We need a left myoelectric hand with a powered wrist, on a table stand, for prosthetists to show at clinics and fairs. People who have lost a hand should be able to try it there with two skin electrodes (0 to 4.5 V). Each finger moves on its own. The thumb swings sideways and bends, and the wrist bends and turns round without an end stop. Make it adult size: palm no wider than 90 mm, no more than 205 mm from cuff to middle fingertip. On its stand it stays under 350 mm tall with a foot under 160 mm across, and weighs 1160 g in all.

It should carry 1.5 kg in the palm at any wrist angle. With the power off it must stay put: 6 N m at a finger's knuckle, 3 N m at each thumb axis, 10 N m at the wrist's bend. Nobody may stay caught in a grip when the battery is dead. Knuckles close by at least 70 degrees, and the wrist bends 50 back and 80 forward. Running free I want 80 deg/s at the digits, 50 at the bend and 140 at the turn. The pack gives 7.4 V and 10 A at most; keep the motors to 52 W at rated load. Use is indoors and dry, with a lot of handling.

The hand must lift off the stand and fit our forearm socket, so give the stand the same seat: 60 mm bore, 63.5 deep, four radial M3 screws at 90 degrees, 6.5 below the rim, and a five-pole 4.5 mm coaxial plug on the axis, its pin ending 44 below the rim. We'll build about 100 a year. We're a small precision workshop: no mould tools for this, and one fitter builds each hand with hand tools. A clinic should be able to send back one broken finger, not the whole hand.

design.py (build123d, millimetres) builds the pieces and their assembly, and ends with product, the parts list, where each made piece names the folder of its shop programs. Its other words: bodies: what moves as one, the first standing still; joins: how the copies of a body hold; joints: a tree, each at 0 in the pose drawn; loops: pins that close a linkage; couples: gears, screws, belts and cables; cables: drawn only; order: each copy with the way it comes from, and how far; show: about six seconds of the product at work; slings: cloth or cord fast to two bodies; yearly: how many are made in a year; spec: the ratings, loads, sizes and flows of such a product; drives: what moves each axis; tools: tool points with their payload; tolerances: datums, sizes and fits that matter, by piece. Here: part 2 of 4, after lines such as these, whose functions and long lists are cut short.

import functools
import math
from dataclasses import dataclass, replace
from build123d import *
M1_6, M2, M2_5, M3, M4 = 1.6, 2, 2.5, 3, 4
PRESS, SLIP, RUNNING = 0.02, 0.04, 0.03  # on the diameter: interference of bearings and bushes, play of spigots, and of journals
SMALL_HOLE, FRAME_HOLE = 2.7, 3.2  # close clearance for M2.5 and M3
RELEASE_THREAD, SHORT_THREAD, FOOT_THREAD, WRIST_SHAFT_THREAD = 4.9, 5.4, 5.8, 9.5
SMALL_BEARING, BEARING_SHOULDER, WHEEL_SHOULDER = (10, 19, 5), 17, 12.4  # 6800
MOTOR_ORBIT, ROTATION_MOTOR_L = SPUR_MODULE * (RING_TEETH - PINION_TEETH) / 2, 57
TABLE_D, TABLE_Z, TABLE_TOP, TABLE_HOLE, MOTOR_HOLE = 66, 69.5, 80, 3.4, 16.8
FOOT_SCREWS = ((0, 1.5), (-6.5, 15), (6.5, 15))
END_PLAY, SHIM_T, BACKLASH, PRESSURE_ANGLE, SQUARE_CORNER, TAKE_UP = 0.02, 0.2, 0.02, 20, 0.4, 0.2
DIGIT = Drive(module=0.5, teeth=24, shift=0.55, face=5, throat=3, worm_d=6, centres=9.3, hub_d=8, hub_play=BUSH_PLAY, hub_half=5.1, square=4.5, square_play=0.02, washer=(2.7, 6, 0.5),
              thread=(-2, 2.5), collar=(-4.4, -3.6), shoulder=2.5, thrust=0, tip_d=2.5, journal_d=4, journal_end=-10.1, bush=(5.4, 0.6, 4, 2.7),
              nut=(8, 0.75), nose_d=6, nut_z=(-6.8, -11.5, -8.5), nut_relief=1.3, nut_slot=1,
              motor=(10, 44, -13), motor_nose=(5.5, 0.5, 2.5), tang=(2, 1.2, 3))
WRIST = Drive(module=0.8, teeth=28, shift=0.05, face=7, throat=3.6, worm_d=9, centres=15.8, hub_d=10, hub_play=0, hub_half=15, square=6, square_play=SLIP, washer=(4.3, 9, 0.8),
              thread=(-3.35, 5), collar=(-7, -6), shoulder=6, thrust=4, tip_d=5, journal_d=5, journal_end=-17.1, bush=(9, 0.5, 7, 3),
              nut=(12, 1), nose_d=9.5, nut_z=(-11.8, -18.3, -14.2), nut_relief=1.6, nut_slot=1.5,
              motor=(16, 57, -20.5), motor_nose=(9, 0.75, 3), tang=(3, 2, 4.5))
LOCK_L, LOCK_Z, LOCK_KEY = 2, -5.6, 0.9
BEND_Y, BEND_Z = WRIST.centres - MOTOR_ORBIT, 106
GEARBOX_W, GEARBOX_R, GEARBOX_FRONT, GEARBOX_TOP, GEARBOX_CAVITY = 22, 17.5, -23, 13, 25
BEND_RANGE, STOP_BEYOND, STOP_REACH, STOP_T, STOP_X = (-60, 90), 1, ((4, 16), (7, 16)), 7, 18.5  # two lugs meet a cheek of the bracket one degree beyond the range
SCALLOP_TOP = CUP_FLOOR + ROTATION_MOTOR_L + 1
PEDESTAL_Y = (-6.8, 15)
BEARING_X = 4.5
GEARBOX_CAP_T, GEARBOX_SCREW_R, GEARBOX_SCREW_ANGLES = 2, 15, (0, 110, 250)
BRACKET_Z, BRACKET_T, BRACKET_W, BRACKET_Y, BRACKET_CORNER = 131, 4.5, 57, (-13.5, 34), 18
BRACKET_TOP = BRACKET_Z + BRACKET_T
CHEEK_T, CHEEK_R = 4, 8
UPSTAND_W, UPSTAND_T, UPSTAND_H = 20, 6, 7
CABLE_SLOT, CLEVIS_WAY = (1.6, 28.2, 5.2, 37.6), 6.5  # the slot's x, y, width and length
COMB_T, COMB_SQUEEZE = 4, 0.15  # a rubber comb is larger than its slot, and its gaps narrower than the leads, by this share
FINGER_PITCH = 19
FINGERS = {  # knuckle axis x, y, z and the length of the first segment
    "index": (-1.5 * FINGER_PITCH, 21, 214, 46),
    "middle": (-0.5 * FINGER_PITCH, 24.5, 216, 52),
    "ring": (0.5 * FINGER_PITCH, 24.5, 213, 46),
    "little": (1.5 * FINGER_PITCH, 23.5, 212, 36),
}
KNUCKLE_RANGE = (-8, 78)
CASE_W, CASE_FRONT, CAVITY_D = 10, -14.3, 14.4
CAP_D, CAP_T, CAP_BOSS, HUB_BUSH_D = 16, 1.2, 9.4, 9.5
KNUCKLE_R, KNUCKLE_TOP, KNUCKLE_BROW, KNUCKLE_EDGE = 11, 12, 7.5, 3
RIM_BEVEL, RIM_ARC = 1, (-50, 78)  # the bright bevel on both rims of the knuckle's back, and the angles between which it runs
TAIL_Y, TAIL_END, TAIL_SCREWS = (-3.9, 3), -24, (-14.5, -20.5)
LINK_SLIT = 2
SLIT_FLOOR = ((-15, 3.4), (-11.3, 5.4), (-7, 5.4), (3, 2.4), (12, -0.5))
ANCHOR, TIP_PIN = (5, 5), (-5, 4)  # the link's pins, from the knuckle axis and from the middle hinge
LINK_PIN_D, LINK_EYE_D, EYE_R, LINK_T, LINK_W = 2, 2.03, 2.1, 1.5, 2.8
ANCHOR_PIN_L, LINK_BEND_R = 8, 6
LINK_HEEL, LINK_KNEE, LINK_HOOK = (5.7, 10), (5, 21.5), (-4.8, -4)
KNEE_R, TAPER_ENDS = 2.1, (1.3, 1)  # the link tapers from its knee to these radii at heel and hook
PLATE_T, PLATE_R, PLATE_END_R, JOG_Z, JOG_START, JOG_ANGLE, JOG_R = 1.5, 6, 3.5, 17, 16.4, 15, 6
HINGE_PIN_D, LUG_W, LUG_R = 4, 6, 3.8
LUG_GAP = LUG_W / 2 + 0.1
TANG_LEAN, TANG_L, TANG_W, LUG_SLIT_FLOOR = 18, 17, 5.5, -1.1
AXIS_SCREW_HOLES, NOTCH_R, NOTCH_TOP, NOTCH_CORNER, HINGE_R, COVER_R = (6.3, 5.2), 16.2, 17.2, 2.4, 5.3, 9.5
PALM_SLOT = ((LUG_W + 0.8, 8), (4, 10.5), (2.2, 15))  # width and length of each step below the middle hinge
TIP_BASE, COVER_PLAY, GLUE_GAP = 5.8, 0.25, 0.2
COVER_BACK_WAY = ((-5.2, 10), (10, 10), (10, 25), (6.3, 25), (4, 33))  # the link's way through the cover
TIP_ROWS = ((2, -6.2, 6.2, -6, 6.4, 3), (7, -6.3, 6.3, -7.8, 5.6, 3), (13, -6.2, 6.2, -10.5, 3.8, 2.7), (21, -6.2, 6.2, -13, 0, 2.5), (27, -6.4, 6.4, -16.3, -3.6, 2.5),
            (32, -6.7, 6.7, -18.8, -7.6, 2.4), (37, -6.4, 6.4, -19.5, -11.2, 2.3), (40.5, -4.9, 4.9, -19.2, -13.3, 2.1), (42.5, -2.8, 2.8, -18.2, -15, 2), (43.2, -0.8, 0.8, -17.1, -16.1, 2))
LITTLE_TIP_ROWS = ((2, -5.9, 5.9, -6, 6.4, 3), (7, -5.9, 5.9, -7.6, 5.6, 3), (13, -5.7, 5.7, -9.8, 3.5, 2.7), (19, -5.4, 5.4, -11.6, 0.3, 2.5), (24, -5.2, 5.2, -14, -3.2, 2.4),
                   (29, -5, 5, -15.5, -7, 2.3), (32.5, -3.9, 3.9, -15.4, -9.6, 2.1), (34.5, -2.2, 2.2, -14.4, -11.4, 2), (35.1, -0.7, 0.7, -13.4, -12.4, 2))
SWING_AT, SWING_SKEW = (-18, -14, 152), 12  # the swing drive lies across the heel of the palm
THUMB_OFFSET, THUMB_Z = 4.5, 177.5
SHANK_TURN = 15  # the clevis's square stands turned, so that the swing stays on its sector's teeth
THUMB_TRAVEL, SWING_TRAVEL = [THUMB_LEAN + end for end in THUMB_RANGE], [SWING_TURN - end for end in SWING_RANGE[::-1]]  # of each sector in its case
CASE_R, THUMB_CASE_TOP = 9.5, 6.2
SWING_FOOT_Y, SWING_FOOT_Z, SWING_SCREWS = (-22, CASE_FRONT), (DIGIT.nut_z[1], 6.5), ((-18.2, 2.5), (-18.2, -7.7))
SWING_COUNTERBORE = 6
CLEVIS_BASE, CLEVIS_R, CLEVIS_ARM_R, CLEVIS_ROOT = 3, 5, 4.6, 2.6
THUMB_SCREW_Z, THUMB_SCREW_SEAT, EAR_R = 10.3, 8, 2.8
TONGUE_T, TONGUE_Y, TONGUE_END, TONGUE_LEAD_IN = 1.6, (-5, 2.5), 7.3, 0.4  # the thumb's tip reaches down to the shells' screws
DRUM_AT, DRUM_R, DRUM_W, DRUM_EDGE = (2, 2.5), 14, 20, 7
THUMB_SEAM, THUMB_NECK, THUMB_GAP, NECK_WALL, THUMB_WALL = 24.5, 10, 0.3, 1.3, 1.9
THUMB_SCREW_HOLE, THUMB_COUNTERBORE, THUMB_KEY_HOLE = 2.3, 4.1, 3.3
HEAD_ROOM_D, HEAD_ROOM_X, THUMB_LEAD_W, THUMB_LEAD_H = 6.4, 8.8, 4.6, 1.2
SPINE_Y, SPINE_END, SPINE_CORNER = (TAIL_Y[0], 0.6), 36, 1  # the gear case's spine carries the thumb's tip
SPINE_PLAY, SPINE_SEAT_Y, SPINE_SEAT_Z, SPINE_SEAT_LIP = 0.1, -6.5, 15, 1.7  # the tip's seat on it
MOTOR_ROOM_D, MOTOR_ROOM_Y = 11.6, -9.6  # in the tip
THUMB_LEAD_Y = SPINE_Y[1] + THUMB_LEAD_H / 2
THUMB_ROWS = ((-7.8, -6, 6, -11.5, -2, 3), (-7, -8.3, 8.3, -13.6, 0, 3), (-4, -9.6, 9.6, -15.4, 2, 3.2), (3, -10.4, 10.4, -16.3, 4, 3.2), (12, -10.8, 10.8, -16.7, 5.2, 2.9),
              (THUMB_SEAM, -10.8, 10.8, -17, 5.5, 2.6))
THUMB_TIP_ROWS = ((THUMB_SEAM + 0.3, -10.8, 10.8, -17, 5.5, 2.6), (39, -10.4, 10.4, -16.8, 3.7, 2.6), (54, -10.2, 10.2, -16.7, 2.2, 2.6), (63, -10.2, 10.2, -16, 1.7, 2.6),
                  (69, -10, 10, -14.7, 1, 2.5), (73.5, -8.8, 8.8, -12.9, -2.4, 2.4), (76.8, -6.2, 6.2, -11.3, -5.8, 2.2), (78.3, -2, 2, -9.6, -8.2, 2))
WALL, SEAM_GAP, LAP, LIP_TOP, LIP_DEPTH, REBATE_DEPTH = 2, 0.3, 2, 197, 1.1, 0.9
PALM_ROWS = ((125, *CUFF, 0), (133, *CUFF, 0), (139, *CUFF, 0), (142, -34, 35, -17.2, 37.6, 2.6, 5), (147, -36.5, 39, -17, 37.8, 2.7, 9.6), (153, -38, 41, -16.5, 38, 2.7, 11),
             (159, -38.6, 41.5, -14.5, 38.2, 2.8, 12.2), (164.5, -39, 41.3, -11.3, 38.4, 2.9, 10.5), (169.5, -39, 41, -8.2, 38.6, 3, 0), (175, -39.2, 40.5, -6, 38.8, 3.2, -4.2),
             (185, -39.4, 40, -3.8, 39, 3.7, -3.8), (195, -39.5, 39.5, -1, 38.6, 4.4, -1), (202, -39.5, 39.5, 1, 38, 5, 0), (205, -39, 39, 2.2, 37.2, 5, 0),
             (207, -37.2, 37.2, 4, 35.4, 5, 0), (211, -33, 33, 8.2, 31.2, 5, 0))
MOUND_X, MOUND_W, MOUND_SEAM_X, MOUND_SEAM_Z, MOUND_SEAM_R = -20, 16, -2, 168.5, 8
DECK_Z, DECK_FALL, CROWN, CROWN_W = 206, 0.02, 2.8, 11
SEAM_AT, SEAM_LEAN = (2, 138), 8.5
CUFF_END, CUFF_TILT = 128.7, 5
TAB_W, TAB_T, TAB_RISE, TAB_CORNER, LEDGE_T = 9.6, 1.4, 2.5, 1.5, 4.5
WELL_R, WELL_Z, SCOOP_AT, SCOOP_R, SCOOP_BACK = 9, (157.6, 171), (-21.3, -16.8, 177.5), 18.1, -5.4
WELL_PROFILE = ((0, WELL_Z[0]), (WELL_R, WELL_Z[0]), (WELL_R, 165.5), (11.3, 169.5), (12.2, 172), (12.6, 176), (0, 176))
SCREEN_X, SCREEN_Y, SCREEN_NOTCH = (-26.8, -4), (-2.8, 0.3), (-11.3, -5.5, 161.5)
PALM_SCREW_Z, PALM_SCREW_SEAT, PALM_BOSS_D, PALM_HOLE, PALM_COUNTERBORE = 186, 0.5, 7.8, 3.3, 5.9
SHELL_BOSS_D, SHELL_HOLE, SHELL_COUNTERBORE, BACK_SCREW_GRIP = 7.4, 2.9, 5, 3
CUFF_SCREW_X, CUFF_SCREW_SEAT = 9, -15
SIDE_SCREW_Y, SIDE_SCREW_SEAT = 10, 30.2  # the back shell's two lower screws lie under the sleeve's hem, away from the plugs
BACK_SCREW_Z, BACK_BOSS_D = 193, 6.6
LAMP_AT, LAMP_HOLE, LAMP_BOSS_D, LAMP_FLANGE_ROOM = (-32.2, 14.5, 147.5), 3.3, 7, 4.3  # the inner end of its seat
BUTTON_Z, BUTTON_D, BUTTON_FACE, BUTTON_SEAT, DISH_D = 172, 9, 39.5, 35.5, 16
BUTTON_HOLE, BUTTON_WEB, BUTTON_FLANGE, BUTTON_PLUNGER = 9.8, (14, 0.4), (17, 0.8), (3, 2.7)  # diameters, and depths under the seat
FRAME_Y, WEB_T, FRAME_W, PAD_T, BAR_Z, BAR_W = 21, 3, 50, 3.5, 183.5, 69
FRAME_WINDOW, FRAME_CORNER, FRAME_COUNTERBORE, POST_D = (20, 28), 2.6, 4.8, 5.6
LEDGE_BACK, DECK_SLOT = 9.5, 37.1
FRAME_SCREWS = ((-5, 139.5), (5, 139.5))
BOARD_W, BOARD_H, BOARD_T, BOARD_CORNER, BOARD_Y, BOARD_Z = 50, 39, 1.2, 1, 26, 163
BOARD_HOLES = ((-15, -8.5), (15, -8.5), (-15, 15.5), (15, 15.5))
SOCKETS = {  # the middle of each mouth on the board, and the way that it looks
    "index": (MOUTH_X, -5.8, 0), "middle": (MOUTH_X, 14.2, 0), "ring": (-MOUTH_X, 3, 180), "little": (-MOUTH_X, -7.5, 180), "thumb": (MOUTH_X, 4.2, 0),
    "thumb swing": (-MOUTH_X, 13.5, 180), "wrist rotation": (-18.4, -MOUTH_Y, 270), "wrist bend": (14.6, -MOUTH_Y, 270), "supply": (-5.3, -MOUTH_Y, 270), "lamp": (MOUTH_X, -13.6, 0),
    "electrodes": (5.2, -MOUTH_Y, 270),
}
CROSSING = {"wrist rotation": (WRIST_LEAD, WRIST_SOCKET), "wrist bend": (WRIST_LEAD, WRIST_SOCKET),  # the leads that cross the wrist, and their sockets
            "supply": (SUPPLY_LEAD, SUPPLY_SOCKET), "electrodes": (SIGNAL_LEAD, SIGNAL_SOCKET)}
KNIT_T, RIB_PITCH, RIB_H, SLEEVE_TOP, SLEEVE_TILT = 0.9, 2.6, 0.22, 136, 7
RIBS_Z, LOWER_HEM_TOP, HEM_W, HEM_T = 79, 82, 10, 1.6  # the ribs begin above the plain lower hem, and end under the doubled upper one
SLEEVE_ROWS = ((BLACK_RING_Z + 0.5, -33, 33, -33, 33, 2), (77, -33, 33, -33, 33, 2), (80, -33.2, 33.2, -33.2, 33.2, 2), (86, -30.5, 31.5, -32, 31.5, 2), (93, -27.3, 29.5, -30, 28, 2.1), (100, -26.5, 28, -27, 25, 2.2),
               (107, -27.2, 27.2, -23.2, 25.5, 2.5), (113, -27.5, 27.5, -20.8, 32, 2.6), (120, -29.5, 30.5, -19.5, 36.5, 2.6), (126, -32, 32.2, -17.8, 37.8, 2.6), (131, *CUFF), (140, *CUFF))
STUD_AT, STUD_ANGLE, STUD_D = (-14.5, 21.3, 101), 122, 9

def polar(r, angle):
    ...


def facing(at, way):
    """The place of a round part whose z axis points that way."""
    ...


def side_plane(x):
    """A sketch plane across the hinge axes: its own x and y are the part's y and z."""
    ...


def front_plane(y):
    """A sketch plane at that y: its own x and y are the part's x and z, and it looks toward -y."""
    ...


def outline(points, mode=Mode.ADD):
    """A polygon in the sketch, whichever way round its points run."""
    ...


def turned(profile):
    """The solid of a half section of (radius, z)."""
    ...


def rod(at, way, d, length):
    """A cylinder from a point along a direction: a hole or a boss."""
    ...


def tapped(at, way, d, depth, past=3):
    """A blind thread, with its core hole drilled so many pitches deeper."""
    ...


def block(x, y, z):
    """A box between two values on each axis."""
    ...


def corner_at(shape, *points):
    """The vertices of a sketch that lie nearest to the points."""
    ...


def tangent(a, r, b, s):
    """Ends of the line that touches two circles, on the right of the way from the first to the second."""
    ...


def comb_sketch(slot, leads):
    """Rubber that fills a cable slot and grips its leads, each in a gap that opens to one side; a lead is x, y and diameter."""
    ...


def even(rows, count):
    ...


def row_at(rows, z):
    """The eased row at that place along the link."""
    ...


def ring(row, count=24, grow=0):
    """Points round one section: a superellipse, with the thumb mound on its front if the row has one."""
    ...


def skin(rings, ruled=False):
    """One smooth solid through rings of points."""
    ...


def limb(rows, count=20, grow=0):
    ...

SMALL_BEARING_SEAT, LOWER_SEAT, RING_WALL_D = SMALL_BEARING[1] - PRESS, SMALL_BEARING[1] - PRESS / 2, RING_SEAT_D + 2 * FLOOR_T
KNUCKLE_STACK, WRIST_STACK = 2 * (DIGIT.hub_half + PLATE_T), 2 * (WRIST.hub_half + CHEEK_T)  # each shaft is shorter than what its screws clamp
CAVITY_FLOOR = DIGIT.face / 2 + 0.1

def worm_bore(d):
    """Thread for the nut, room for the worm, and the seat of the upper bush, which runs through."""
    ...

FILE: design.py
def cavity_sketch(travel):
    """The sector's room. It leaves a boss, which stops the sector a degree beyond each end of its travel; in a knuckle the link's anchor pin stands in it."""
    orbit, anchor, boss_r = math.hypot(*ANCHOR), math.degrees(math.atan2(ANCHOR[1], ANCHOR[0])), EYE_R + 0.1
    last, first = (anchor + end - most for end, most in zip(travel, KNUCKLE_RANGE))
    with BuildSketch() as cavity:
        Circle(CAVITY_D / 2)
        if last > first:
            SlotArc(Edge.make_circle(orbit, start_angle=first, end_angle=last), 2 * boss_r, mode=Mode.SUBTRACT)
        else:
            with Locations(ANCHOR):
                Circle(boss_r, mode=Mode.SUBTRACT)
        fillet([v for v in cavity.vertices() if v.Y > 0.01 and math.hypot(v.X, v.Y) > CAVITY_D / 2 - 0.01], 1.55)
    return cavity.sketch


def digit_case(body, travel):
    """Cuts the seats of a digit drive into a body; the wheel goes in from -x."""
    cavity = side_plane(CAVITY_FLOOR) * cavity_sketch(travel)
    with BuildPart() as case:
        add(body)
        extrude(cavity, amount=CASE_W, dir=(-1, 0, 0), mode=Mode.SUBTRACT)
        add([rod((-CASE_W / 2, 0, 0), (1, 0, 0), CAP_D, CAP_T), rod((0, 0, 0), (1, 0, 0), HUB_BUSH_D, CASE_W), worm_bore(DIGIT)], mode=Mode.SUBTRACT)
        add(rod((0, -DIGIT.centres, LOCK_Z), (-1, 0, 0), M2, CASE_W), mode=Mode.SUBTRACT)
    return case.part


# ================================================================ wrist bending
CAP_SPIGOT_L, CAP_SEAT_Z = GEARBOX_W / 2 - BEARING_X - 1, GEARBOX_W / 2 - BEARING_X - SMALL_BEARING[2] - 0.1
GEARBOX_CAP_PROFILE = [(BEARING_SHOULDER / 2, -GEARBOX_CAP_T), (GEARBOX_R, -GEARBOX_CAP_T, 0.5), (GEARBOX_R, 0), ((GEARBOX_CAVITY - SLIP) / 2, 0),
                       ((GEARBOX_CAVITY - SLIP) / 2, CAP_SPIGOT_L, 0.5), (SMALL_BEARING_SEAT / 2, CAP_SPIGOT_L, 0.3), (SMALL_BEARING_SEAT / 2, CAP_SEAT_Z), (BEARING_SHOULDER / 2, CAP_SEAT_Z)]
GEARBOX_FOOT = TABLE_TOP - BEND_Z


def gearbox_sketch():
    with BuildSketch() as side:
        Circle(GEARBOX_R)
        outline([(GEARBOX_FRONT, WRIST.nut_z[1]), (PEDESTAL_Y[0], WRIST.nut_z[1]), (PEDESTAL_Y[0], GEARBOX_FOOT), (PEDESTAL_Y[1], GEARBOX_FOOT), (PEDESTAL_Y[1], 0),
                 (-5, GEARBOX_TOP), (GEARBOX_FRONT, GEARBOX_TOP)])
        fillet(corner_at(side, (GEARBOX_FRONT, GEARBOX_TOP), (-12, GEARBOX_TOP), (PEDESTAL_Y[1], -9)), 5)
    return side.sketch


def stops_sketch():
    """The two lugs, each with a flat for the edge of the bracket's cheek."""
    with BuildSketch() as lugs:
        for end, (near, far), way in zip(BEND_RANGE, STOP_REACH, (-1, 1)):
            with Locations(Rot(0, 0, 90 + end + way * STOP_BEYOND) * Pos((near + far) / 2, way * (CHEEK_R + STOP_T / 2))):
                RectangleRounded(far - near, STOP_T, 1)
        split(bisect_by=Plane.YZ.offset(PEDESTAL_Y[1]), keep=Keep.BOTTOM)
    return lugs.sketch


def make_wrist_gearbox():
    side, stops = side_plane(0) * gearbox_sketch(), side_plane(GEARBOX_W / 2) * stops_sketch()
    with BuildPart() as box:
        extrude(side, amount=GEARBOX_W / 2, both=True)
        extrude(stops, amount=STOP_X - GEARBOX_W / 2, dir=(1, 0, 0))
        add(rod((MOTOR_ORBIT, -BEND_Y, GEARBOX_FOOT), (0, 0, 1), MOTOR_HOLE, SCALLOP_TOP - TABLE_TOP), mode=Mode.SUBTRACT)  # room for the rotation motor
        add([rod((BEARING_X, 0, 0), (-1, 0, 0), GEARBOX_CAVITY, GEARBOX_W), rod((0, 0, 0), (1, 0, 0), SMALL_BEARING_SEAT, BEARING_X + SMALL_BEARING[2]),
             rod((0, 0, 0), (1, 0, 0), BEARING_SHOULDER, GEARBOX_W), worm_bore(WRIST)], mode=Mode.SUBTRACT)
        add([tapped((-GEARBOX_W / 2, *polar(GEARBOX_SCREW_R, a)), (1, 0, 0), M2_5, SHORT_THREAD) for a in GEARBOX_SCREW_ANGLES], mode=Mode.SUBTRACT)
        add([tapped((x, y - BEND_Y, GEARBOX_FOOT), (0, 0, 1), M3, FOOT_THREAD) for x, y in FOOT_SCREWS], mode=Mode.SUBTRACT)
    return box.part


def make_gearbox_cap():
    with BuildPart() as cap:
        add(turned(GEARBOX_CAP_PROFILE))
        with Locations([polar(GEARBOX_SCREW_R, a) for a in GEARBOX_SCREW_ANGLES]):
            Hole(SMALL_HOLE / 2)
    return cap.part


SWING_FRAME = Pos(SWING_AT) * Rot(0, 0, SWING_SKEW) * Plane((0, 0, 0), x_dir=(0, 0, -1), z_dir=(-1, 0, 0)).location
SWING_SCREW_AT = [tuple((SWING_FRAME * Pos(0, y, z)).position)[:2] for y, z in SWING_SCREWS]
CUFF_SCREW_Z = BRACKET_Z + BRACKET_T / 2


def bracket_sketch():
    with BuildSketch() as plan:
        with Locations((0, sum(BRACKET_Y) / 2)):
            RectangleRounded(BRACKET_W, BRACKET_Y[1] - BRACKET_Y[0], BRACKET_CORNER)
        with Locations(CABLE_SLOT[:2]):
            SlotOverall(CABLE_SLOT[3], CABLE_SLOT[2], mode=Mode.SUBTRACT)
        with Locations(SWING_AT[:2]):  # way for the clevis screw and its key
            Circle(CLEVIS_WAY / 2, mode=Mode.SUBTRACT)
    return plan.sketch


def bracket_comb_sketch():
    return comb_sketch(CABLE_SLOT, [(-SOCKETS[name][0] - CABLE_SLOT[0], BOARD_Y + BOARD_T + size[2] / 2 - CABLE_SLOT[1], d) for name, (d, size) in CROSSING.items()])


def make_cable_comb():
    plan = bracket_comb_sketch()
    with BuildPart() as comb:
        extrude(plan, amount=COMB_T)
    return comb.part


def make_hand_bracket():
    plan = Plane.XY.offset(BRACKET_Z) * bracket_sketch()
    with BuildPart() as bracket:
        extrude(plan, amount=BRACKET_T)
        add([rod((*at, BRACKET_Z), (0, 0, 1), M3, BRACKET_T) for at in SWING_SCREW_AT], mode=Mode.SUBTRACT)
        for x in (WRIST.hub_half, -WRIST.hub_half - CHEEK_T):
            with BuildSketch(side_plane(x)):
                with Locations((BEND_Y, BEND_Z)):
                    Circle(CHEEK_R)
                    Rectangle(2 * CHEEK_R, BRACKET_Z - BEND_Z, align=(Align.CENTER, Align.MIN))
                    Rectangle(WRIST.square, WRIST.square, mode=Mode.SUBTRACT)
            extrude(amount=CHEEK_T)
        add(block((-UPSTAND_W / 2, UPSTAND_W / 2), (FRAME_Y - UPSTAND_T, FRAME_Y), (BRACKET_TOP, BRACKET_TOP + UPSTAND_H)))
        add([rod((x, FRAME_Y, z), (0, -1, 0), M3, UPSTAND_T) for x, z in FRAME_SCREWS], mode=Mode.SUBTRACT)
        add([tapped((way * CUFF_SCREW_X, BRACKET_Y[0], CUFF_SCREW_Z), (0, 1, 0), M2_5, SHORT_THREAD) for way in (-1, 1)], mode=Mode.SUBTRACT)
        add([tapped((way * BRACKET_W / 2, SIDE_SCREW_Y, CUFF_SCREW_Z), (-way, 0, 0), M2_5, SHORT_THREAD) for way in (-1, 1)], mode=Mode.SUBTRACT)
    return bracket.part


# ================================================================ fingers
def knuckle_sketch():
    bottom, brow = DIGIT.nut_z[1], (CASE_FRONT + KNUCKLE_BROW, KNUCKLE_TOP - KNUCKLE_BROW)
    with BuildSketch() as side:
        Circle(KNUCKLE_R)
        with Locations(brow):
            Circle(KNUCKLE_BROW)
        outline([(CASE_FRONT, bottom), (TAIL_Y[0], bottom), (TAIL_Y[0], TAIL_END), (TAIL_Y[1], TAIL_END), (TAIL_Y[1], 0), *tangent((0, 0), KNUCKLE_R, brow, KNUCKLE_BROW), (CASE_FRONT, brow[1])])
        fillet(corner_at(side, (TAIL_Y[1], -KNUCKLE_R)), 1.6)
    return side.sketch


RIM_CUT = (KNUCKLE_R + RIM_BEVEL / 2, 1.5 * RIM_BEVEL)  # radius and depth at which the chamfer mill's point runs


def rim_bevel():
    """What the chamfer mill takes off the rim of the knuckle's back on the +x side, with its run-out at each end."""
    path, point, reach = RIM_CUT[0], CASE_W / 2 - RIM_CUT[1], 2 * RIM_BEVEL
    cutter = Rot(0, 0, 90) * turned([(0, point), (reach, point + reach), (0, point + reach)])
    with BuildPart() as bevel:
        with BuildSketch(Plane.XZ.rotated((0, 0, RIM_ARC[0]))):
            outline([(path, point), (path, point + reach), (path - reach, point + reach)])
        revolve(axis=Axis.Z, revolution_arc=RIM_ARC[1] - RIM_ARC[0])
    return [side_plane(0) * cut for cut in (bevel.part, *(Rot(0, 0, end) * Pos(path, 0) * cutter for end in RIM_ARC))]


def make_knuckle_housing():
    side, bevel = side_plane(0) * knuckle_sketch(), rim_bevel()
    with BuildPart() as body:
        extrude(side, amount=CASE_W / 2, both=True)
        with BuildSketch(Plane.XY.offset(TAIL_END)):
            with Locations((0, CASE_FRONT)):
                RectangleRounded(CASE_W, 40, KNUCKLE_EDGE, align=(Align.CENTER, Align.MIN))
        extrude(amount=50, mode=Mode.INTERSECT)
        for cut in bevel:
            add([cut, cut.mirror(Plane.YZ)], mode=Mode.SUBTRACT)
    with BuildPart() as housing:
        add(digit_case(body.part, KNUCKLE_RANGE))
        with BuildSketch(side_plane(0)):
            outline([*SLIT_FLOOR, (SLIT_FLOOR[-1][0], 15), (SLIT_FLOOR[0][0], 15)])
        extrude(amount=LINK_SLIT / 2, both=True, mode=Mode.SUBTRACT)
        add(rod((-CASE_W / 2, *ANCHOR), (1, 0, 0), LINK_PIN_D, CASE_W), mode=Mode.SUBTRACT)
        add([rod((0, TAIL_Y[0], z), (0, 1, 0), M2_5, TAIL_Y[1] - TAIL_Y[0]) for z in TAIL_SCREWS], mode=Mode.SUBTRACT)
    return housing.part


def plate_sketch(length, grow=0):
    """Side view of a first segment's plate, about the knuckle axis."""
    with BuildSketch() as side:
        Circle(PLATE_R + grow)
        with Locations((0, length)):
            Circle(PLATE_END_R + grow)
        low, high = polar(PLATE_R + grow, 8), PLATE_END_R + grow
        outline([low, (high, JOG_Z - 3), (high, length), (-high, length), (-high, JOG_Z - 3), (-low[0], low[1])])
    return side.sketch


def jog():
    """Length of the slanted run between the plate's two bends."""
    angle = math.radians(JOG_ANGLE)
    return (DIGIT.hub_half - LUG_GAP - (2 * JOG_R + PLATE_T) * (1 - math.cos(angle))) / math.sin(angle)


def finger_plate(length):
    """One of the two plates of hard stainless strip that carry a first segment. It is jogged inward above the knuckle housing."""
    with BuildLine() as middle:
        start = Line((DIGIT.hub_half + PLATE_T / 2, -PLATE_R - 1), (DIGIT.hub_half + PLATE_T / 2, JOG_START))
        inward = JernArc(start @ 1, start % 1, JOG_R + PLATE_T / 2, JOG_ANGLE)
        slant = PolarLine(inward @ 1, jog(), direction=inward % 1)
        outward = JernArc(slant @ 1, slant % 1, JOG_R + PLATE_T / 2, -JOG_ANGLE)
        Line(outward @ 1, ((outward @ 1).X, length + PLATE_END_R + 1))
    edge = Face(Wire(middle.edges()).offset_2d(PLATE_T / 2))
    side = side_plane(0) * plate_sketch(length)
    with BuildPart() as plate:
        extrude(Plane.XZ * edge, amount=2 * PLATE_R, both=True)
        extrude(side, amount=CASE_W, both=True, mode=Mode.INTERSECT)
        Box(2 * CASE_W, DIGIT.square, DIGIT.square, mode=Mode.SUBTRACT)
        add(rod((0, 0, length), (1, 0, 0), HINGE_PIN_D, CASE_W), mode=Mode.SUBTRACT)
    return plate.part


def link_eyes(length):
    return ANCHOR, (TIP_PIN[0], length + TIP_PIN[1])


def link_sketch(length):
    """The crossed link that curls the tip. It is cranked round the worm's bush and the hinge pin, and is widest at its knee."""
    low, high = link_eyes(length)
    hook = (LINK_HOOK[0], length + LINK_HOOK[1])
    with BuildLine() as middle:
        FilletPolyline(low, LINK_HEEL, LINK_KNEE, hook, high, radius=LINK_BEND_R)
    strip = Face(Wire(middle.edges()).offset_2d(LINK_W / 2))
    with BuildSketch() as side:
        add(strip)
        with Locations(low, high):
            Circle(EYE_R)
        with Locations(LINK_KNEE):
            Circle(KNEE_R)
        for end, r in zip((LINK_HEEL, hook), TAPER_ENDS):
            outline([*tangent(LINK_KNEE, KNEE_R, end, r), *tangent(end, r, LINK_KNEE, KNEE_R)])
        fillet(corner_at(side, (LINK_KNEE[0] - KNEE_R, LINK_KNEE[1])), LINK_BEND_R)
    return side.sketch


def finger_link(length):
    side = side_plane(0) * link_sketch(length)
    with BuildPart() as link:
        extrude(side, amount=LINK_T / 2, both=True)
        add([rod((-LINK_T, *eye), (1, 0, 0), LINK_EYE_D, 2 * LINK_T) for eye in link_eyes(length)], mode=Mode.SUBTRACT)
    return link.part


def finger_cover(length):
    """The white first segment. It slides over its plates, and the heads of the four axis screws keep it there."""
    rows = ((-10, -8.4, 8.4, -9.3, 9.3, 4), (3, -8.4, 8.4, -9.3, 9.3, 4), (16, -8.3, 8.3, -8.9, 8.6, 3.8), (length * 0.3 + 14, -7.3, 7.3, -7, 7.5, 3.8),
            (length - 7, -6.5, 6.5, -5.4, 6.6, 4.4), (length + 6, -6.3, 6.3, -5.1, 6, 4.8))
    outer, inner = DIGIT.hub_half + PLATE_T + COVER_PLAY, LUG_GAP + PLATE_T + COVER_PLAY
    with BuildPart() as room:
        with BuildSketch(Plane.XZ):
            half = [(outer, -11), (outer, JOG_Z + 0.6), (inner, JOG_Z + 8.2), (inner, length + 6)]
            outline(half + [(-x, z) for x, z in half[::-1]])
        extrude(amount=10, both=True)
        with BuildSketch(side_plane(0)):
            add(plate_sketch(length, COVER_PLAY))
            Rectangle(2 * (PLATE_R + COVER_PLAY), 11, align=(Align.CENTER, Align.MAX))
        extrude(amount=10, both=True, mode=Mode.INTERSECT)
    with BuildPart() as cover:
        add(limb(rows))
        with BuildSketch(side_plane(0)):
            with Locations((0, 0.5)):
                Circle(COVER_R)
            with Locations((0, length)):
                Circle(HINGE_R)
            outline([(-COVER_R, 0.5), (COVER_R, 0.5), (10, 10), (10, length - 3.5), (4.3, length + 2.5), (0, length), (-HINGE_R + 0.1, length), (-10, length - 2), (-10, 10)])
        extrude(amount=10, both=True, mode=Mode.INTERSECT)
        add(room.part, mode=Mode.SUBTRACT)
        add(rod((-CASE_W / 2 - 0.35, 0, 0), (1, 0, 0), 2 * NOTCH_R, CASE_W + 0.7), mode=Mode.SUBTRACT)
        with BuildSketch(front_plane(2)):
            RectangleRounded(CASE_W + 0.7, 2 * NOTCH_TOP, NOTCH_CORNER)
        extrude(amount=12, mode=Mode.SUBTRACT)
        add([block((-w / 2, w / 2), (-10, 0), (length - deep, length + 6)) for w, deep in PALM_SLOT], mode=Mode.SUBTRACT)
        add([block((-PALM_SLOT[0][0] / 2, PALM_SLOT[0][0] / 2), (0, back), (length + low, length + 6)) for back, low in ((8, 0.6), (LUG_R + COVER_PLAY, -2))], mode=Mode.SUBTRACT)
        with BuildSketch(side_plane(0)):
            outline([*COVER_BACK_WAY, (COVER_BACK_WAY[-1][0], length), (COVER_BACK_WAY[0][0], length)])
        extrude(amount=PALM_SLOT[2][0] / 2 + 0.05, both=True, mode=Mode.SUBTRACT)
        add([rod((-10, 0, z), (1, 0, 0), d, 20) for z, d in zip((0, length), AXIS_SCREW_HOLES)], mode=Mode.SUBTRACT)
    return cover.part


def make_finger_plate():
    return finger_plate(FINGERS["index"][3])


def make_middle_finger_plate():
    return finger_plate(FINGERS["middle"][3])


def make_little_finger_plate():
    return finger_plate(FINGERS["little"][3])


def make_finger_link():
    return finger_link(FINGERS["index"][3])


def make_middle_finger_link():
    return finger_link(FINGERS["middle"][3])


def make_little_finger_link():
    return finger_link(FINGERS["little"][3])


def make_finger_cover():
    return finger_cover(FINGERS["index"][3])


def make_middle_finger_cover():
    return finger_cover(FINGERS["middle"][3])


def make_little_finger_cover():
    return finger_cover(FINGERS["little"][3])


HINGE_PIN_HALF = LUG_GAP + PLATE_T
HINGE_PIN_PROFILE = [(M2_5 / 2, -HINGE_PIN_HALF), ((HINGE_PIN_D - RUNNING) / 2, -HINGE_PIN_HALF, 0.3), ((HINGE_PIN_D - RUNNING) / 2, HINGE_PIN_HALF, 0.3), (M2_5 / 2, HINGE_PIN_HALF)]


def make_hinge_pin():
    return turned(HINGE_PIN_PROFILE)


def lug_sketch():
    with BuildSketch() as side:
        Circle(LUG_R)
        with Locations(TIP_PIN):
            Circle(EYE_R)
        outline([*tangent((0, 0), LUG_R, TIP_PIN, EYE_R), *tangent(TIP_PIN, EYE_R, (0, 0), LUG_R)])
        Rectangle(TANG_W, TANG_L, rotation=TANG_LEAN, align=(Align.CENTER, Align.MIN))
        fillet(side.vertices().sort_by(Axis.Y)[-2:], 1.5)
        fillet(corner_at(side, (TIP_PIN[0], TIP_PIN[1] + EYE_R)), 1.05)
    return side.sketch


def make_tip_lug():
    side = side_plane(0) * lug_sketch()
    with BuildPart() as lug:
        extrude(side, amount=LUG_W / 2, both=True)
        add([rod((-LUG_W, 0, 0), (1, 0, 0), HINGE_PIN_D, 2 * LUG_W), rod((-LUG_W, *TIP_PIN), (1, 0, 0), LINK_PIN_D, 2 * LUG_W)], mode=Mode.SUBTRACT)
        add(Rot(TANG_LEAN, 0, 0) * block((-LINK_SLIT / 2, LINK_SLIT / 2), (-10, LUG_SLIT_FLOOR), (-10, 20)), mode=Mode.SUBTRACT)
    return lug.part


def fingertip(rows):
    """Middle and end segment in one bent piece, bonded on the lug's tang."""
    with BuildPart() as tip:
        add(limb(rows, 28))
        with BuildSketch(side_plane(0)):
            Circle(TIP_BASE)
            outline([(-12, TIP_BASE), (0, TIP_BASE), (0, 0), (9, 5.6), (9, 0), (-12, 0)])
        extrude(amount=10, both=True, mode=Mode.SUBTRACT)
        with BuildSketch(side_plane(0)):
            Rectangle(TANG_W + 2 * GLUE_GAP, TANG_L + 0.3, rotation=TANG_LEAN, align=(Align.CENTER, Align.MIN))
            outline([(-12, 0), (0, 0), (0, 8.2), (-5.6, 7.6), (-6.8, 6.6), (-12, 6.5)])
        extrude(amount=LUG_W / 2 + GLUE_GAP, both=True, mode=Mode.SUBTRACT)
    return tip.part


def make_fingertip():
    return fingertip(TIP_ROWS)


def make_little_fingertip():
    return fingertip(LITTLE_TIP_ROWS)


# ================================================================ thumb
def thumb_case_sketch(grow=0):
    """Side view of the thumb's gear case, as its drive stands; the spine lies beside the motor."""
    bottom, front, top = DIGIT.nut_z[1] - grow, CASE_FRONT - grow, THUMB_CASE_TOP + grow
    near, far, end = SPINE_Y[0] - grow, SPINE_Y[1] + grow, -SPINE_END - grow
    with BuildSketch() as side:
        Circle(CASE_R + grow)
        outline([(front, bottom), (near, bottom), (near, end), (far, end), (far, top), (front + 2, top), (front, top - 3)])
        with Locations((0, -THUMB_SCREW_Z)):
            Circle(EAR_R + grow)
        fillet(corner_at(side, (-CASE_R + 2, top), (EAR_R, -CASE_R), (far, -THUMB_SCREW_Z - EAR_R)), 1.6 - grow)
        fillet(corner_at(side, (near, end), (far, end)), SPINE_CORNER)
    return side.sketch


def make_thumb_case():
    side = side_plane(0) * thumb_case_sketch()
    with BuildPart() as body:
        extrude(side, amount=CASE_W / 2, both=True)
        add(rod((-CASE_W / 2, 0, -THUMB_SCREW_Z), (1, 0, 0), M2, CASE_W), mode=Mode.SUBTRACT)
    return digit_case(body.part, THUMB_TRAVEL)


SWING_FOOT = SWING_AT[2] - BRACKET_TOP
SWING_SCREW_SEAT = 25 - BRACKET_T - SWING_FOOT  # for M3 x 25


def swing_case_sketch():
    low, high = SWING_FOOT_Z
    with BuildSketch() as side:
        Circle(CASE_R)
        outline([(SWING_FOOT_Y[0], low), *tangent((-3, low), 0, (0, 0), CASE_R), *tangent((0, 0), CASE_R, (SWING_FOOT_Y[1], high), 0), (SWING_FOOT_Y[0], high)])
    return side.sketch


def make_swing_case():
    side = side_plane(0) * swing_case_sketch()
    with BuildPart() as body:
        extrude(side, amount=CASE_W / 2, both=True)
        add(block((-CASE_W / 2, SWING_FOOT), SWING_FOOT_Y, SWING_FOOT_Z))
        for y, z in SWING_SCREWS:
            add([rod((-CASE_W / 2, y, z), (1, 0, 0), FRAME_HOLE, 30), rod((-SWING_SCREW_SEAT, y, z), (-1, 0, 0), SWING_COUNTERBORE, CASE_W)], mode=Mode.SUBTRACT)
    return digit_case(body.part, SWING_TRAVEL)


CLEVIS_PIVOT, CLEVIS_END = (-THUMB_OFFSET, THUMB_Z - SWING_AT[2]), TAKE_UP - DIGIT.hub_half


def clevis_sketch():
    """Side view of the clevis's arms, about the middle of the swing wheel."""
    with BuildSketch() as side:
        with Locations(CLEVIS_PIVOT):
            Circle(CLEVIS_ARM_R)
        with Locations((0, DIGIT.hub_half)):
            Rectangle(2 * CLEVIS_R, CLEVIS_BASE, align=(Align.CENTER, Align.MIN))
        lean = math.degrees(math.atan2(THUMB_OFFSET, CLEVIS_PIVOT[1] - DIGIT.hub_half - CLEVIS_BASE))
        rim = [[a + b for a, b in zip(CLEVIS_PIVOT, polar(CLEVIS_ARM_R, angle))] for angle in (lean, lean + 180)]
        outline([(-CLEVIS_R, DIGIT.hub_half + CLEVIS_BASE), (CLEVIS_R, DIGIT.hub_half + CLEVIS_BASE), tuple(rim[0]), tuple(rim[1])])
    return side.sketch


def fork_sketch():
    with BuildSketch() as fork:
        with Locations((0, DIGIT.hub_half + CLEVIS_BASE)):
            RectangleRounded(2 * DIGIT.hub_half, 40, CLEVIS_ROOT, align=(Align.CENTER, Align.MIN))
    return fork.sketch


def shank_sketch():
    with BuildSketch() as shank:
        Rectangle(DIGIT.square - SLIP, DIGIT.square - SLIP, rotation=SHANK_TURN)
    return shank.sketch


def make_thumb_clevis():
    """Its square shank stands in the swing wheel; its arms hold the shaft of the flexion wheel still."""
    side, fork, shank = side_plane(0) * clevis_sketch(), front_plane(0) * fork_sketch(), Pos(0, 0, CLEVIS_END) * shank_sketch()
    with BuildPart() as clevis:
        extrude(side, amount=KNUCKLE_STACK / 2, both=True)
        extrude(fork, amount=15, both=True, mode=Mode.SUBTRACT)
        extrude(shank, amount=DIGIT.hub_half - CLEVIS_END)
        with Locations((0, *CLEVIS_PIVOT)):
            Box(KNUCKLE_STACK, DIGIT.square, DIGIT.square, mode=Mode.SUBTRACT)
        add(tapped((0, 0, CLEVIS_END), (0, 0, 1), M2_5, SHORT_THREAD), mode=Mode.SUBTRACT)
    return clevis.part


NECK_ROW = THUMB_ROWS[-1][1:]

TONGUES_X = (-CASE_W / 2 - TONGUE_T, CASE_W / 2 + TONGUE_T)


@functools.cache
def thumb_base():
    """Both halves of the thumb's base: a drum round the gear case, and the root of the thumb."""
    with BuildPart() as drum:
        with Locations(side_plane(0) * Pos(DRUM_AT)):
            Cylinder(DRUM_R, DRUM_W)
        fillet(drum.edges().filter_by(GeomType.CIRCLE), DRUM_EDGE)
    with BuildPart() as base:
        add(limb(THUMB_ROWS))
        add(drum.part)
        add(limb(((THUMB_SEAM - 2, *NECK_ROW), (THUMB_SEAM + THUMB_NECK, *row_at(THUMB_TIP_ROWS, THUMB_SEAM + THUMB_NECK)[1:])), 2, grow=-NECK_WALL - COVER_PLAY))
        with BuildSketch(side_plane(0)):  # gear case and cable way
            add(thumb_case_sketch(0.2).mirror(Plane.XZ))
            with Locations(DRUM_AT):
                Circle(DRUM_R - 2.5)
        extrude(amount=CASE_W / 2, both=True, mode=Mode.SUBTRACT)
        with BuildSketch(side_plane(0)):  # sweep of the clevis
            Circle(CLEVIS_ARM_R + 0.5)
            outline([polar(CLEVIS_ARM_R + 0.5, 140), polar(22, 211), polar(30, 260), polar(22, 311), polar(CLEVIS_ARM_R + 0.5, 25)])
        extrude(amount=KNUCKLE_STACK / 2 + 0.3, both=True, mode=Mode.SUBTRACT)
        with BuildSketch(side_plane(0)):  # way of the motor's lead
            outline([(-6, 10), (6.5, 10), (6.5, 11.5), (0, 21), (0, 40), (-6, 40)])
        extrude(amount=THUMB_LEAD_W / 2, both=True, mode=Mode.SUBTRACT)
        add(rod((0, -DIGIT.centres, 10), (0, 0, 1), DIGIT.motor[0] + 0.6, 30), mode=Mode.SUBTRACT)
        for way in (-1, 1):  # channels for the tip's tongues
            across = (way * (CASE_W / 2 - COVER_PLAY), way * (CASE_W / 2 + TONGUE_T))
            add(block(across, (TONGUE_Y[0] - COVER_PLAY, TONGUE_Y[1] + COVER_PLAY), (TONGUE_END - 0.5, THUMB_SEAM)), mode=Mode.SUBTRACT)
        add([block(TONGUES_X, (SPINE_SEAT_Y - COVER_PLAY, TONGUE_Y[1] + COVER_PLAY), (-DIGIT.nut_z[1], THUMB_SEAM)),
             block((-DRUM_W, DRUM_W), (SPINE_SEAT_Y - COVER_PLAY, 10), (THUMB_SEAM, 40))], mode=Mode.SUBTRACT)  # room for the tip's seat
        add(rod((-HEAD_ROOM_X, 0, 0), (1, 0, 0), HEAD_ROOM_D, 2 * HEAD_ROOM_X), mode=Mode.SUBTRACT)
        add([rod((-DRUM_W, 0, z), (1, 0, 0), d, 2 * DRUM_W) for z, d in ((0, THUMB_KEY_HOLE), (THUMB_SCREW_Z, THUMB_SCREW_HOLE))], mode=Mode.SUBTRACT)
        add([rod((way * THUMB_SCREW_SEAT, 0, THUMB_SCREW_Z), (way, 0, 0), THUMB_COUNTERBORE, 10) for way in (-1, 1)], mode=Mode.SUBTRACT)
    return base.part


def make_thumb_shell_right():
    with BuildPart() as half:
        add(thumb_base())
        split(bisect_by=side_plane(THUMB_GAP / 2))
    return half.part


def make_thumb_shell_left():
    with BuildPart() as half:
        add(make_thumb_shell_right())
        mirror(about=Plane.YZ, mode=Mode.REPLACE)
    return half.part


def make_thumb_tip():
    """It slides onto the spine and over the shells' neck, and stays clear of the motor. The shells' two screws clamp its tongues on the gear case."""
    start, end = THUMB_TIP_ROWS[0][0], THUMB_SEAM + THUMB_NECK
    core = limb([row_at(THUMB_TIP_ROWS, z) for z in (start, end, 45)], 4, grow=-NECK_WALL / 2)
    with BuildPart() as seat:  # round the spine, open toward the motor and with a groove for its lead
        add(block((-DRUM_W, DRUM_W), (SPINE_SEAT_Y, 10), (start + 0.5, SPINE_END + 2)) & core)
        add([block((way * THUMB_LEAD_W / 2, side), (SPINE_SEAT_Y, TONGUE_Y[1]), (SPINE_SEAT_Z, start + 2)) for way, side in zip((-1, 1), TONGUES_X)])
        with BuildSketch():
            with Locations((0, sum(SPINE_Y) / 2)):
                Rectangle(CASE_W + 2 * SPINE_PLAY, SPINE_Y[1] - SPINE_Y[0] + 2 * SPINE_PLAY)
            with Locations((0, THUMB_LEAD_Y)):
                Rectangle(THUMB_LEAD_W, THUMB_LEAD_H)
            with Locations((0, SPINE_Y[0])):
                Rectangle(CASE_W - 2 * SPINE_SEAT_LIP, DIGIT.motor[0], align=(Align.CENTER, Align.MAX))
        extrude(amount=40, mode=Mode.SUBTRACT)
    with BuildPart() as tip:
        add(limb(THUMB_TIP_ROWS, 28))
        add(limb(((THUMB_SEAM - 2, *NECK_ROW), (end + 0.3, *row_at(THUMB_TIP_ROWS, end)[1:])), 2, grow=-NECK_WALL), mode=Mode.SUBTRACT)
        add(limb([row_at(THUMB_TIP_ROWS, z) for z in (end - 1, 45, 58, 68)], 6, grow=-THUMB_WALL), mode=Mode.SUBTRACT)
        add(seat.part)
        add([block((way * CASE_W / 2, side), TONGUE_Y, (TONGUE_END, SPINE_SEAT_Z)) for way, side in zip((-1, 1), TONGUES_X)])
        chamfer(tip.edges().filter_by(Axis.Y).group_by(Axis.Z)[0], TONGUE_LEAD_IN)
        add(rod((0, MOTOR_ROOM_Y, -DIGIT.motor[2]), (0, 0, 1), MOTOR_ROOM_D, DIGIT.motor[1] + 0.5), mode=Mode.SUBTRACT)
        add(rod((-DRUM_W, 0, THUMB_SCREW_Z), (1, 0, 0), THUMB_SCREW_HOLE, 2 * DRUM_W), mode=Mode.SUBTRACT)
    return tip.part


# ================================================================ palm
def pad_back(y):
    return y + TAIL_Y[1] + PAD_T


WEB_BACK = FRAME_Y + WEB_T
BOARD_SCREWS = [(x, BOARD_Z + z) for x, z in BOARD_HOLES]
BAR_BACK = pad_back(FINGERS["middle"][1])
GROOVE_W = CASE_W + 0.06


def frame_sketch():
    """Front view of the frame: its top follows the knuckles."""
    tops = [z + TAIL_SCREWS[0] + 3.3 for _, _, z, _ in FINGERS.values()]
    right = [(FRAME_W / 2, BRACKET_TOP), (FRAME_W / 2, BAR_Z - 4), (BAR_W / 2, BAR_Z + 1)]
    top = [(BAR_W / 2, tops[3]), (FINGER_PITCH + 3, tops[3]), (FINGER_PITCH - 3, tops[2]), (3, tops[2]), (-3, tops[1]), (3 - FINGER_PITCH, tops[1]), (-3 - FINGER_PITCH, tops[0]), (-BAR_W / 2, tops[0])]
    with BuildSketch() as front:
        outline([*right, *top, *((-x, z) for x, z in right[::-1])])
        fillet([v for v in front.vertices() if v.Y > BRACKET_TOP], FRAME_CORNER)
        with Locations((0, BOARD_Z)):
            RectangleRounded(*FRAME_WINDOW, 2 * FRAME_CORNER, mode=Mode.SUBTRACT)
    return front.sketch


def groove_sketch(x, z):
    with BuildSketch() as groove:
        with Locations((x, z + TAIL_END - FRAME_CORNER)):
            RectangleRounded(GROOVE_W, 30, FRAME_CORNER, align=(Align.CENTER, Align.MIN))
    return groove.sketch


def post_sketch():
    """The board's posts; the upper two grow out of the bar."""
    upper = [(x, z) for x, z in BOARD_SCREWS if z > BOARD_Z]
    with BuildSketch() as posts:
        with Locations((0, BAR_Z)):
            Rectangle(BAR_W, 2, align=(Align.CENTER, Align.MIN))
        with Locations(*upper):
            Rectangle(POST_D, BAR_Z - upper[0][1], align=(Align.CENTER, Align.MIN))
        fillet(corner_at(posts, *((x + way * POST_D / 2, BAR_Z) for x, _ in upper for way in (-1, 1))), FRAME_CORNER)
        with Locations(*BOARD_SCREWS):
            Circle(POST_D / 2)
    return posts.sketch


def make_palm_frame():
    """The web stands on the hand bracket; its bar carries the four knuckle housings in grooves."""
    front, posts = front_plane(FRAME_Y) * frame_sketch(), front_plane(BOARD_Y) * (post_sketch() & frame_sketch())
    with BuildPart() as frame:
        extrude(front, amount=BAR_BACK - FRAME_Y, dir=(0, 1, 0))
        with BuildSketch(front_plane(WEB_BACK)):  # room for the board
            with Locations((0, BAR_Z)):
                Rectangle(80, 60, align=(Align.CENTER, Align.MAX))
        extrude(amount=-12, mode=Mode.SUBTRACT)
        extrude(posts, amount=BOARD_Y - WEB_BACK, dir=(0, -1, 0))
        for x, y, z, _ in FINGERS.values():
            extrude(front_plane(y + TAIL_Y[1]) * groove_sketch(x, z), amount=10, mode=Mode.SUBTRACT)
            add([rod((x, FRAME_Y, z + dz), (0, 1, 0), SMALL_HOLE, 12) for dz in TAIL_SCREWS], mode=Mode.SUBTRACT)
            add([rod((x, pad_back(y), z + dz), (0, 1, 0), FRAME_COUNTERBORE, 12) for dz in TAIL_SCREWS], mode=Mode.SUBTRACT)
        add([rod((x, FRAME_Y, z), (0, 1, 0), M2_5, 12) for x, z in (*BOARD_SCREWS, (0, BACK_SCREW_Z))], mode=Mode.SUBTRACT)
        add([rod((x, FRAME_Y, z), (0, 1, 0), FRAME_HOLE, 12) for x, z in FRAME_SCREWS], mode=Mode.SUBTRACT)
        add(rod((0, FRAME_Y, PALM_SCREW_Z), (0, 1, 0), M3, 12), mode=Mode.SUBTRACT)
    return frame.part


def make_control_board():
    """Bare board; its parts look toward the back of the hand."""
    with BuildPart() as board:
        with BuildSketch():
            RectangleRounded(BOARD_W, BOARD_H, BOARD_CORNER)
            with Locations(*BOARD_HOLES):
                Circle(SMALL_HOLE / 2, mode=Mode.SUBTRACT)
        extrude(amount=BOARD_T)
    return board.part


def crown(x):
    """The palm's top edge rises at the middle finger, and falls toward the little one."""
    return CROWN * math.exp(-(((x - FINGERS["middle"][0]) / CROWN_W) ** 2)) - DECK_FALL * x


@functools.cache
def palm_skin(depth=0):
    """The palm's outer body, or the surface that lies so deep under it."""
    count = 56
    rings = [ring(row, count) for row in even(PALM_ROWS, 40)]

    def sunk(k, i):
        along = rings[k][(i + 1) % count] - rings[k][i - 1]
        up = rings[min(k + 1, len(rings) - 1)][i] - rings[max(k - 1, 0)][i]
        normal = along.cross(up).normalized()
        flat = Vector(normal.X, normal.Y, 0)
        return rings[k][i] - flat * (depth / max(flat.length, 0.5) / flat.length) - Vector(0, 0, depth if k == 0 else 0)

    rings = [[sunk(k, i) for i in range(count)] for k in range(len(rings))]

    def lifted(p):
        up, level = (min(max((p.Z - start) / run, 0), 1) for start, run in ((185, 15), (DECK_Z, PALM_ROWS[-1][0] - DECK_Z)))
        return p + Vector(0, 0, crown(p.X) * (up - level) + CROWN * level)

    rings = [[lifted(p) for p in r] for r in rings]
    with BuildPart() as body:
        add(skin(rings))
        with BuildSketch(Plane.XZ):
            with BuildLine():
                deck = Spline([(x, DECK_Z - depth + crown(x)) for x in range(-45, 46, 5)])
                Polyline(deck @ 1, (45, 220), (-45, 220), deck @ 0)
            make_face()
        extrude(amount=50, both=True, mode=Mode.SUBTRACT)
    return body.part


def behind_seam(shift=0):
    """All that lies behind the leaning seam of the shells."""
    return Pos(0, *SEAM_AT) * Rot(-SEAM_LEAN, 0, 0) * block((-60, 60), (shift, 80), (-40, 100))


def below_cuff():
    return Pos(0, 10, CUFF_END) * Rot(-CUFF_TILT, 0, 0) * block((-50, 50), (-50, 50), (-20, 0))


@functools.cache
def palm_wall():
    """The three shells as one wall, with the openings for the knuckles."""
    with BuildPart() as wall:
        add(palm_skin())
        add(palm_skin(WALL), mode=Mode.SUBTRACT)
        add(below_cuff(), mode=Mode.SUBTRACT)
        add(block((-50, 50), (-10, LEDGE_BACK), (DECK_Z - LEDGE_T, 220)) & palm_skin(REBATE_DEPTH))
        for x, y, z, _ in FINGERS.values():
            half, case = FINGER_PITCH / 2 + 0.1, CASE_W / 2 + 0.3
            add(block((max(x - half, -DECK_SLOT), min(x + half, DECK_SLOT)), (LEDGE_BACK - 0.2, y + 8.3), (DECK_Z - 8, 220)), mode=Mode.SUBTRACT)
            add(block((x - case, x + case), (y + CASE_FRONT - 0.3, y), (DECK_Z - 8, 220)), mode=Mode.SUBTRACT)
            add(rod((x - case, y, z), (1, 0, 0), 2 * KNUCKLE_R + 0.8, 2 * case), mode=Mode.SUBTRACT)
            with BuildSketch(side_plane(x - half - 3 * (x < -FINGER_PITCH))):  # sweep of the finger's cheeks
                with Locations((y, z)):
                    Circle(COVER_R + 0.4)
                    Trapezoid(2 * COVER_R + 0.4, 25, 86.5, rotation=KNUCKLE_RANGE[1], align=(Align.CENTER, Align.MIN))
            extrude(amount=2 * half + 3 * (abs(x) > FINGER_PITCH), mode=Mode.SUBTRACT)
    return wall.part


def boss(at, way, d, length):
    """A boss that stands on the inside of the wall."""
    return rod(at, way, d, length) & palm_skin(REBATE_DEPTH)


def make_back_shell():
    with BuildPart() as lip:
        add(palm_wall())
        add(behind_seam(-LAP), mode=Mode.INTERSECT)
    with BuildPart() as outer_half:
        add(behind_seam(-LAP - 1))
        add([behind_seam(), palm_skin(LIP_DEPTH) & block((-50, 50), (-50, 50), (100, LIP_TOP))], mode=Mode.SUBTRACT)
    with BuildPart() as shell:
        add(lip.part)
        add(outer_half.part, mode=Mode.SUBTRACT)
        for foot, out, d, grip in [((0, BAR_BACK, BACK_SCREW_Z), Y, BACK_BOSS_D, BACK_SCREW_GRIP),
                                   *(((way * BRACKET_W / 2, SIDE_SCREW_Y, CUFF_SCREW_Z), way * X, SHELL_BOSS_D, SIDE_SCREW_SEAT - BRACKET_W / 2) for way in (-1, 1))]:
            add(boss(foot, out, d, 20))
            add([rod(foot, out, SHELL_HOLE, 20), rod(Vector(foot) + grip * out, out, SHELL_COUNTERBORE, 20)], mode=Mode.SUBTRACT)
        add(boss(LAMP_AT, (-1, 0, 0), LAMP_BOSS_D, 10))
        add([rod(LAMP_AT, (-1, 0, 0), LAMP_HOLE, 10), rod((LAMP_AT[0] - 1, *LAMP_AT[1:]), (1, 0, 0), LAMP_FLANGE_ROOM, 10)], mode=Mode.SUBTRACT)
        add(boss((0, BUTTON_SEAT, BUTTON_Z), (0, 1, 0), DISH_D + 2, 10))
        add(facing((0, BUTTON_SEAT, BUTTON_Z), (0, 1, 0)) * turned([(0, -1), (BUTTON_HOLE / 2, -1), (BUTTON_HOLE / 2, 1.3), (DISH_D / 2 - 2, 1.5), (DISH_D / 2 + 2, 5), (0, 5)]), mode=Mode.SUBTRACT)
    return shell.part


@functools.cache
def front_wall():
    """What lies before the seam, with a rebate for the back shell's lip."""
    with BuildPart() as rebate:
        add(palm_skin(REBATE_DEPTH))
        add(behind_seam(-LAP - SEAM_GAP), mode=Mode.INTERSECT)
        split(bisect_by=Plane.XY.offset(LIP_TOP + SEAM_GAP), keep=Keep.BOTTOM)
    with BuildPart() as wall:
        add(palm_wall())
        add(behind_seam(-SEAM_GAP), mode=Mode.SUBTRACT)
        add(rebate.part, mode=Mode.SUBTRACT)
        for way in (-1, 1):
            x = way * CUFF_SCREW_X
            add(boss((x, BRACKET_Y[0], CUFF_SCREW_Z), (0, -1, 0), SHELL_BOSS_D, 5) - below_cuff().moved(Pos(0, 0, 0.1)))
            add([rod((x, BRACKET_Y[0], CUFF_SCREW_Z), (0, -1, 0), SHELL_HOLE, 10), rod((x, CUFF_SCREW_SEAT, CUFF_SCREW_Z), (0, -1, 0), SHELL_COUNTERBORE, 10)], mode=Mode.SUBTRACT)
        add(rod((*SWING_AT[:2], SWING_AT[2] - CASE_W / 2 - 0.3), (0, 0, 1), 2 * CASE_R + 0.6, CASE_W + 0.6), mode=Mode.SUBTRACT)
    return wall.part


def mound_room(gap):
    """What lies within the mound cover's seam, which curves into the thumb's well."""
    with BuildPart() as room:
        with BuildSketch(front_plane(20)):
            with Locations((MOUND_SEAM_X + gap, MOUND_SEAM_Z + gap)):
                RectangleRounded(60, 60, MOUND_SEAM_R + gap, align=Align.MAX)
        extrude(amount=60)
    return room.part


def thumb_well():
    """The room that the thumb's root sweeps."""
    return [Pos(SWING_AT[:2]) * turned(WELL_PROFILE), Pos(SCOOP_AT) * Solid.make_sphere(SCOOP_R) & block((-50, SWING_AT[0] + WELL_R - 1), (-50, SCOOP_BACK), WELL_Z)]


def make_mound_cover():
    with BuildPart() as cover:
        add(front_wall())
        add(thumb_well(), mode=Mode.SUBTRACT)
        add(Pos(SWING_AT[:2]) * block((-WELL_R + 0.4, WELL_R - 0.4), (0, 20), WELL_Z), mode=Mode.SUBTRACT)  # lets it pass the clevis
        add(mound_room(-SEAM_GAP / 2), mode=Mode.INTERSECT)
    return cover.part


def knuckle_tab(x, y, z):
    """It stands on the palm's top edge, before a knuckle housing."""
    back, foot, top = y + CASE_FRONT - 0.35, DECK_Z - LEDGE_T + 0.5, z + TAB_RISE
    with BuildPart() as tab:
        with BuildSketch(side_plane(x)) as side:
            outline([(back, foot), (back, top), (back - TAB_T, top), (back - TAB_T - 0.9, foot)])
            fillet(corner_at(side, (back - TAB_T, top)), 1)
        extrude(amount=TAB_W, both=True)
        with BuildSketch(front_plane(y)):
            with Locations((x, top)):
                RectangleRounded(TAB_W, 40, TAB_CORNER, align=(Align.CENTER, Align.MAX))
        extrude(amount=30, mode=Mode.INTERSECT)
    return tab.part


def make_palm_shell():
    tabs = [knuckle_tab(x, y, z) for x, y, z, _ in FINGERS.values()]
    with BuildPart() as shell:
        add(front_wall())
        add(mound_room(SEAM_GAP / 2), mode=Mode.SUBTRACT)
        add(tabs)
        add(block(SCREEN_X, SCREEN_Y, (WELL_Z[0] + 0.1, WELL_Z[1] + 7)) & palm_skin(REBATE_DEPTH))  # screens the inside behind the thumb's well
        add([*thumb_well(), block(SCREEN_NOTCH[:2], (-6, 2), (150, SCREEN_NOTCH[2]))], mode=Mode.SUBTRACT)
        add(boss((0, FRAME_Y, PALM_SCREW_Z), (0, -1, 0), PALM_BOSS_D, 30))
        add([rod((0, FRAME_Y, PALM_SCREW_Z), (0, -1, 0), PALM_HOLE, 30), rod((0, PALM_SCREW_SEAT, PALM_SCREW_Z), (0, -1, 0), PALM_COUNTERBORE, 10)], mode=Mode.SUBTRACT)
    return shell.part


# ================================================================ bought parts

def make_sleeve():
    low, high = SLEEVE_ROWS[0][0], SLEEVE_ROWS[-1][0]
    ribs = [RIBS_Z + RIB_PITCH * k / 2 for k in range(int((high - RIBS_Z) * 2 / RIB_PITCH))]
    hem = SLEEVE_TOP - HEM_W

    def course(z, thick):
        """One round of the knit: level at the ring, and leaning like the cuff at the top."""
        lean = math.tan(math.radians(SLEEVE_TILT)) * min(max(z - RIBS_Z, 0) / (hem - RIBS_Z), 1) * (z < high)
        return [ring(row_at(SLEEVE_ROWS, z - lean * (p.Y - 10)), 32, thick)[k] for k, p in enumerate(ring(row_at(SLEEVE_ROWS, z), 32))]

    courses = [(low, KNIT_T), (77, KNIT_T), *((z, KNIT_T + RIB_H * (k % 2) * (z > LOWER_HEM_TOP)) for k, z in enumerate(ribs) if z < hem - 0.5), *((hem + HEM_W * k / 4, HEM_T) for k in range(4)), (SLEEVE_TOP + 0.2, HEM_T), (high, HEM_T)]
    with BuildPart() as sleeve:
        add(skin([course(*row) for row in courses], ruled=True))
        add(skin([ring(row_at(SLEEVE_ROWS, z), 32) for z in [low - 1, 77, *ribs[::2], high + 1]], ruled=True), mode=Mode.SUBTRACT)
        split(bisect_by=Plane((0, 10, SLEEVE_TOP), z_dir=(0, *polar(1, 90 - SLEEVE_TILT))), keep=Keep.BOTTOM)
        add(rod(Vector(STUD_AT) - Vector(polar(3, STUD_ANGLE)), (*polar(1, STUD_ANGLE), 0), 3.8, 8), mode=Mode.SUBTRACT)
    return sleeve.part


def make_sleeve_stud():
    return turned([(0, -1.2), (2.3, -1.2), (2.3, -0.5), (2, -0.5), (2, 1.5), (STUD_D / 2, 1.5), (STUD_D / 2, 2.4, 0.5), (2.4, 2.4), (2.4, 3.4, 0.4), (1.2, 3.4), (1.2, 1.8), (0, 1.8)])
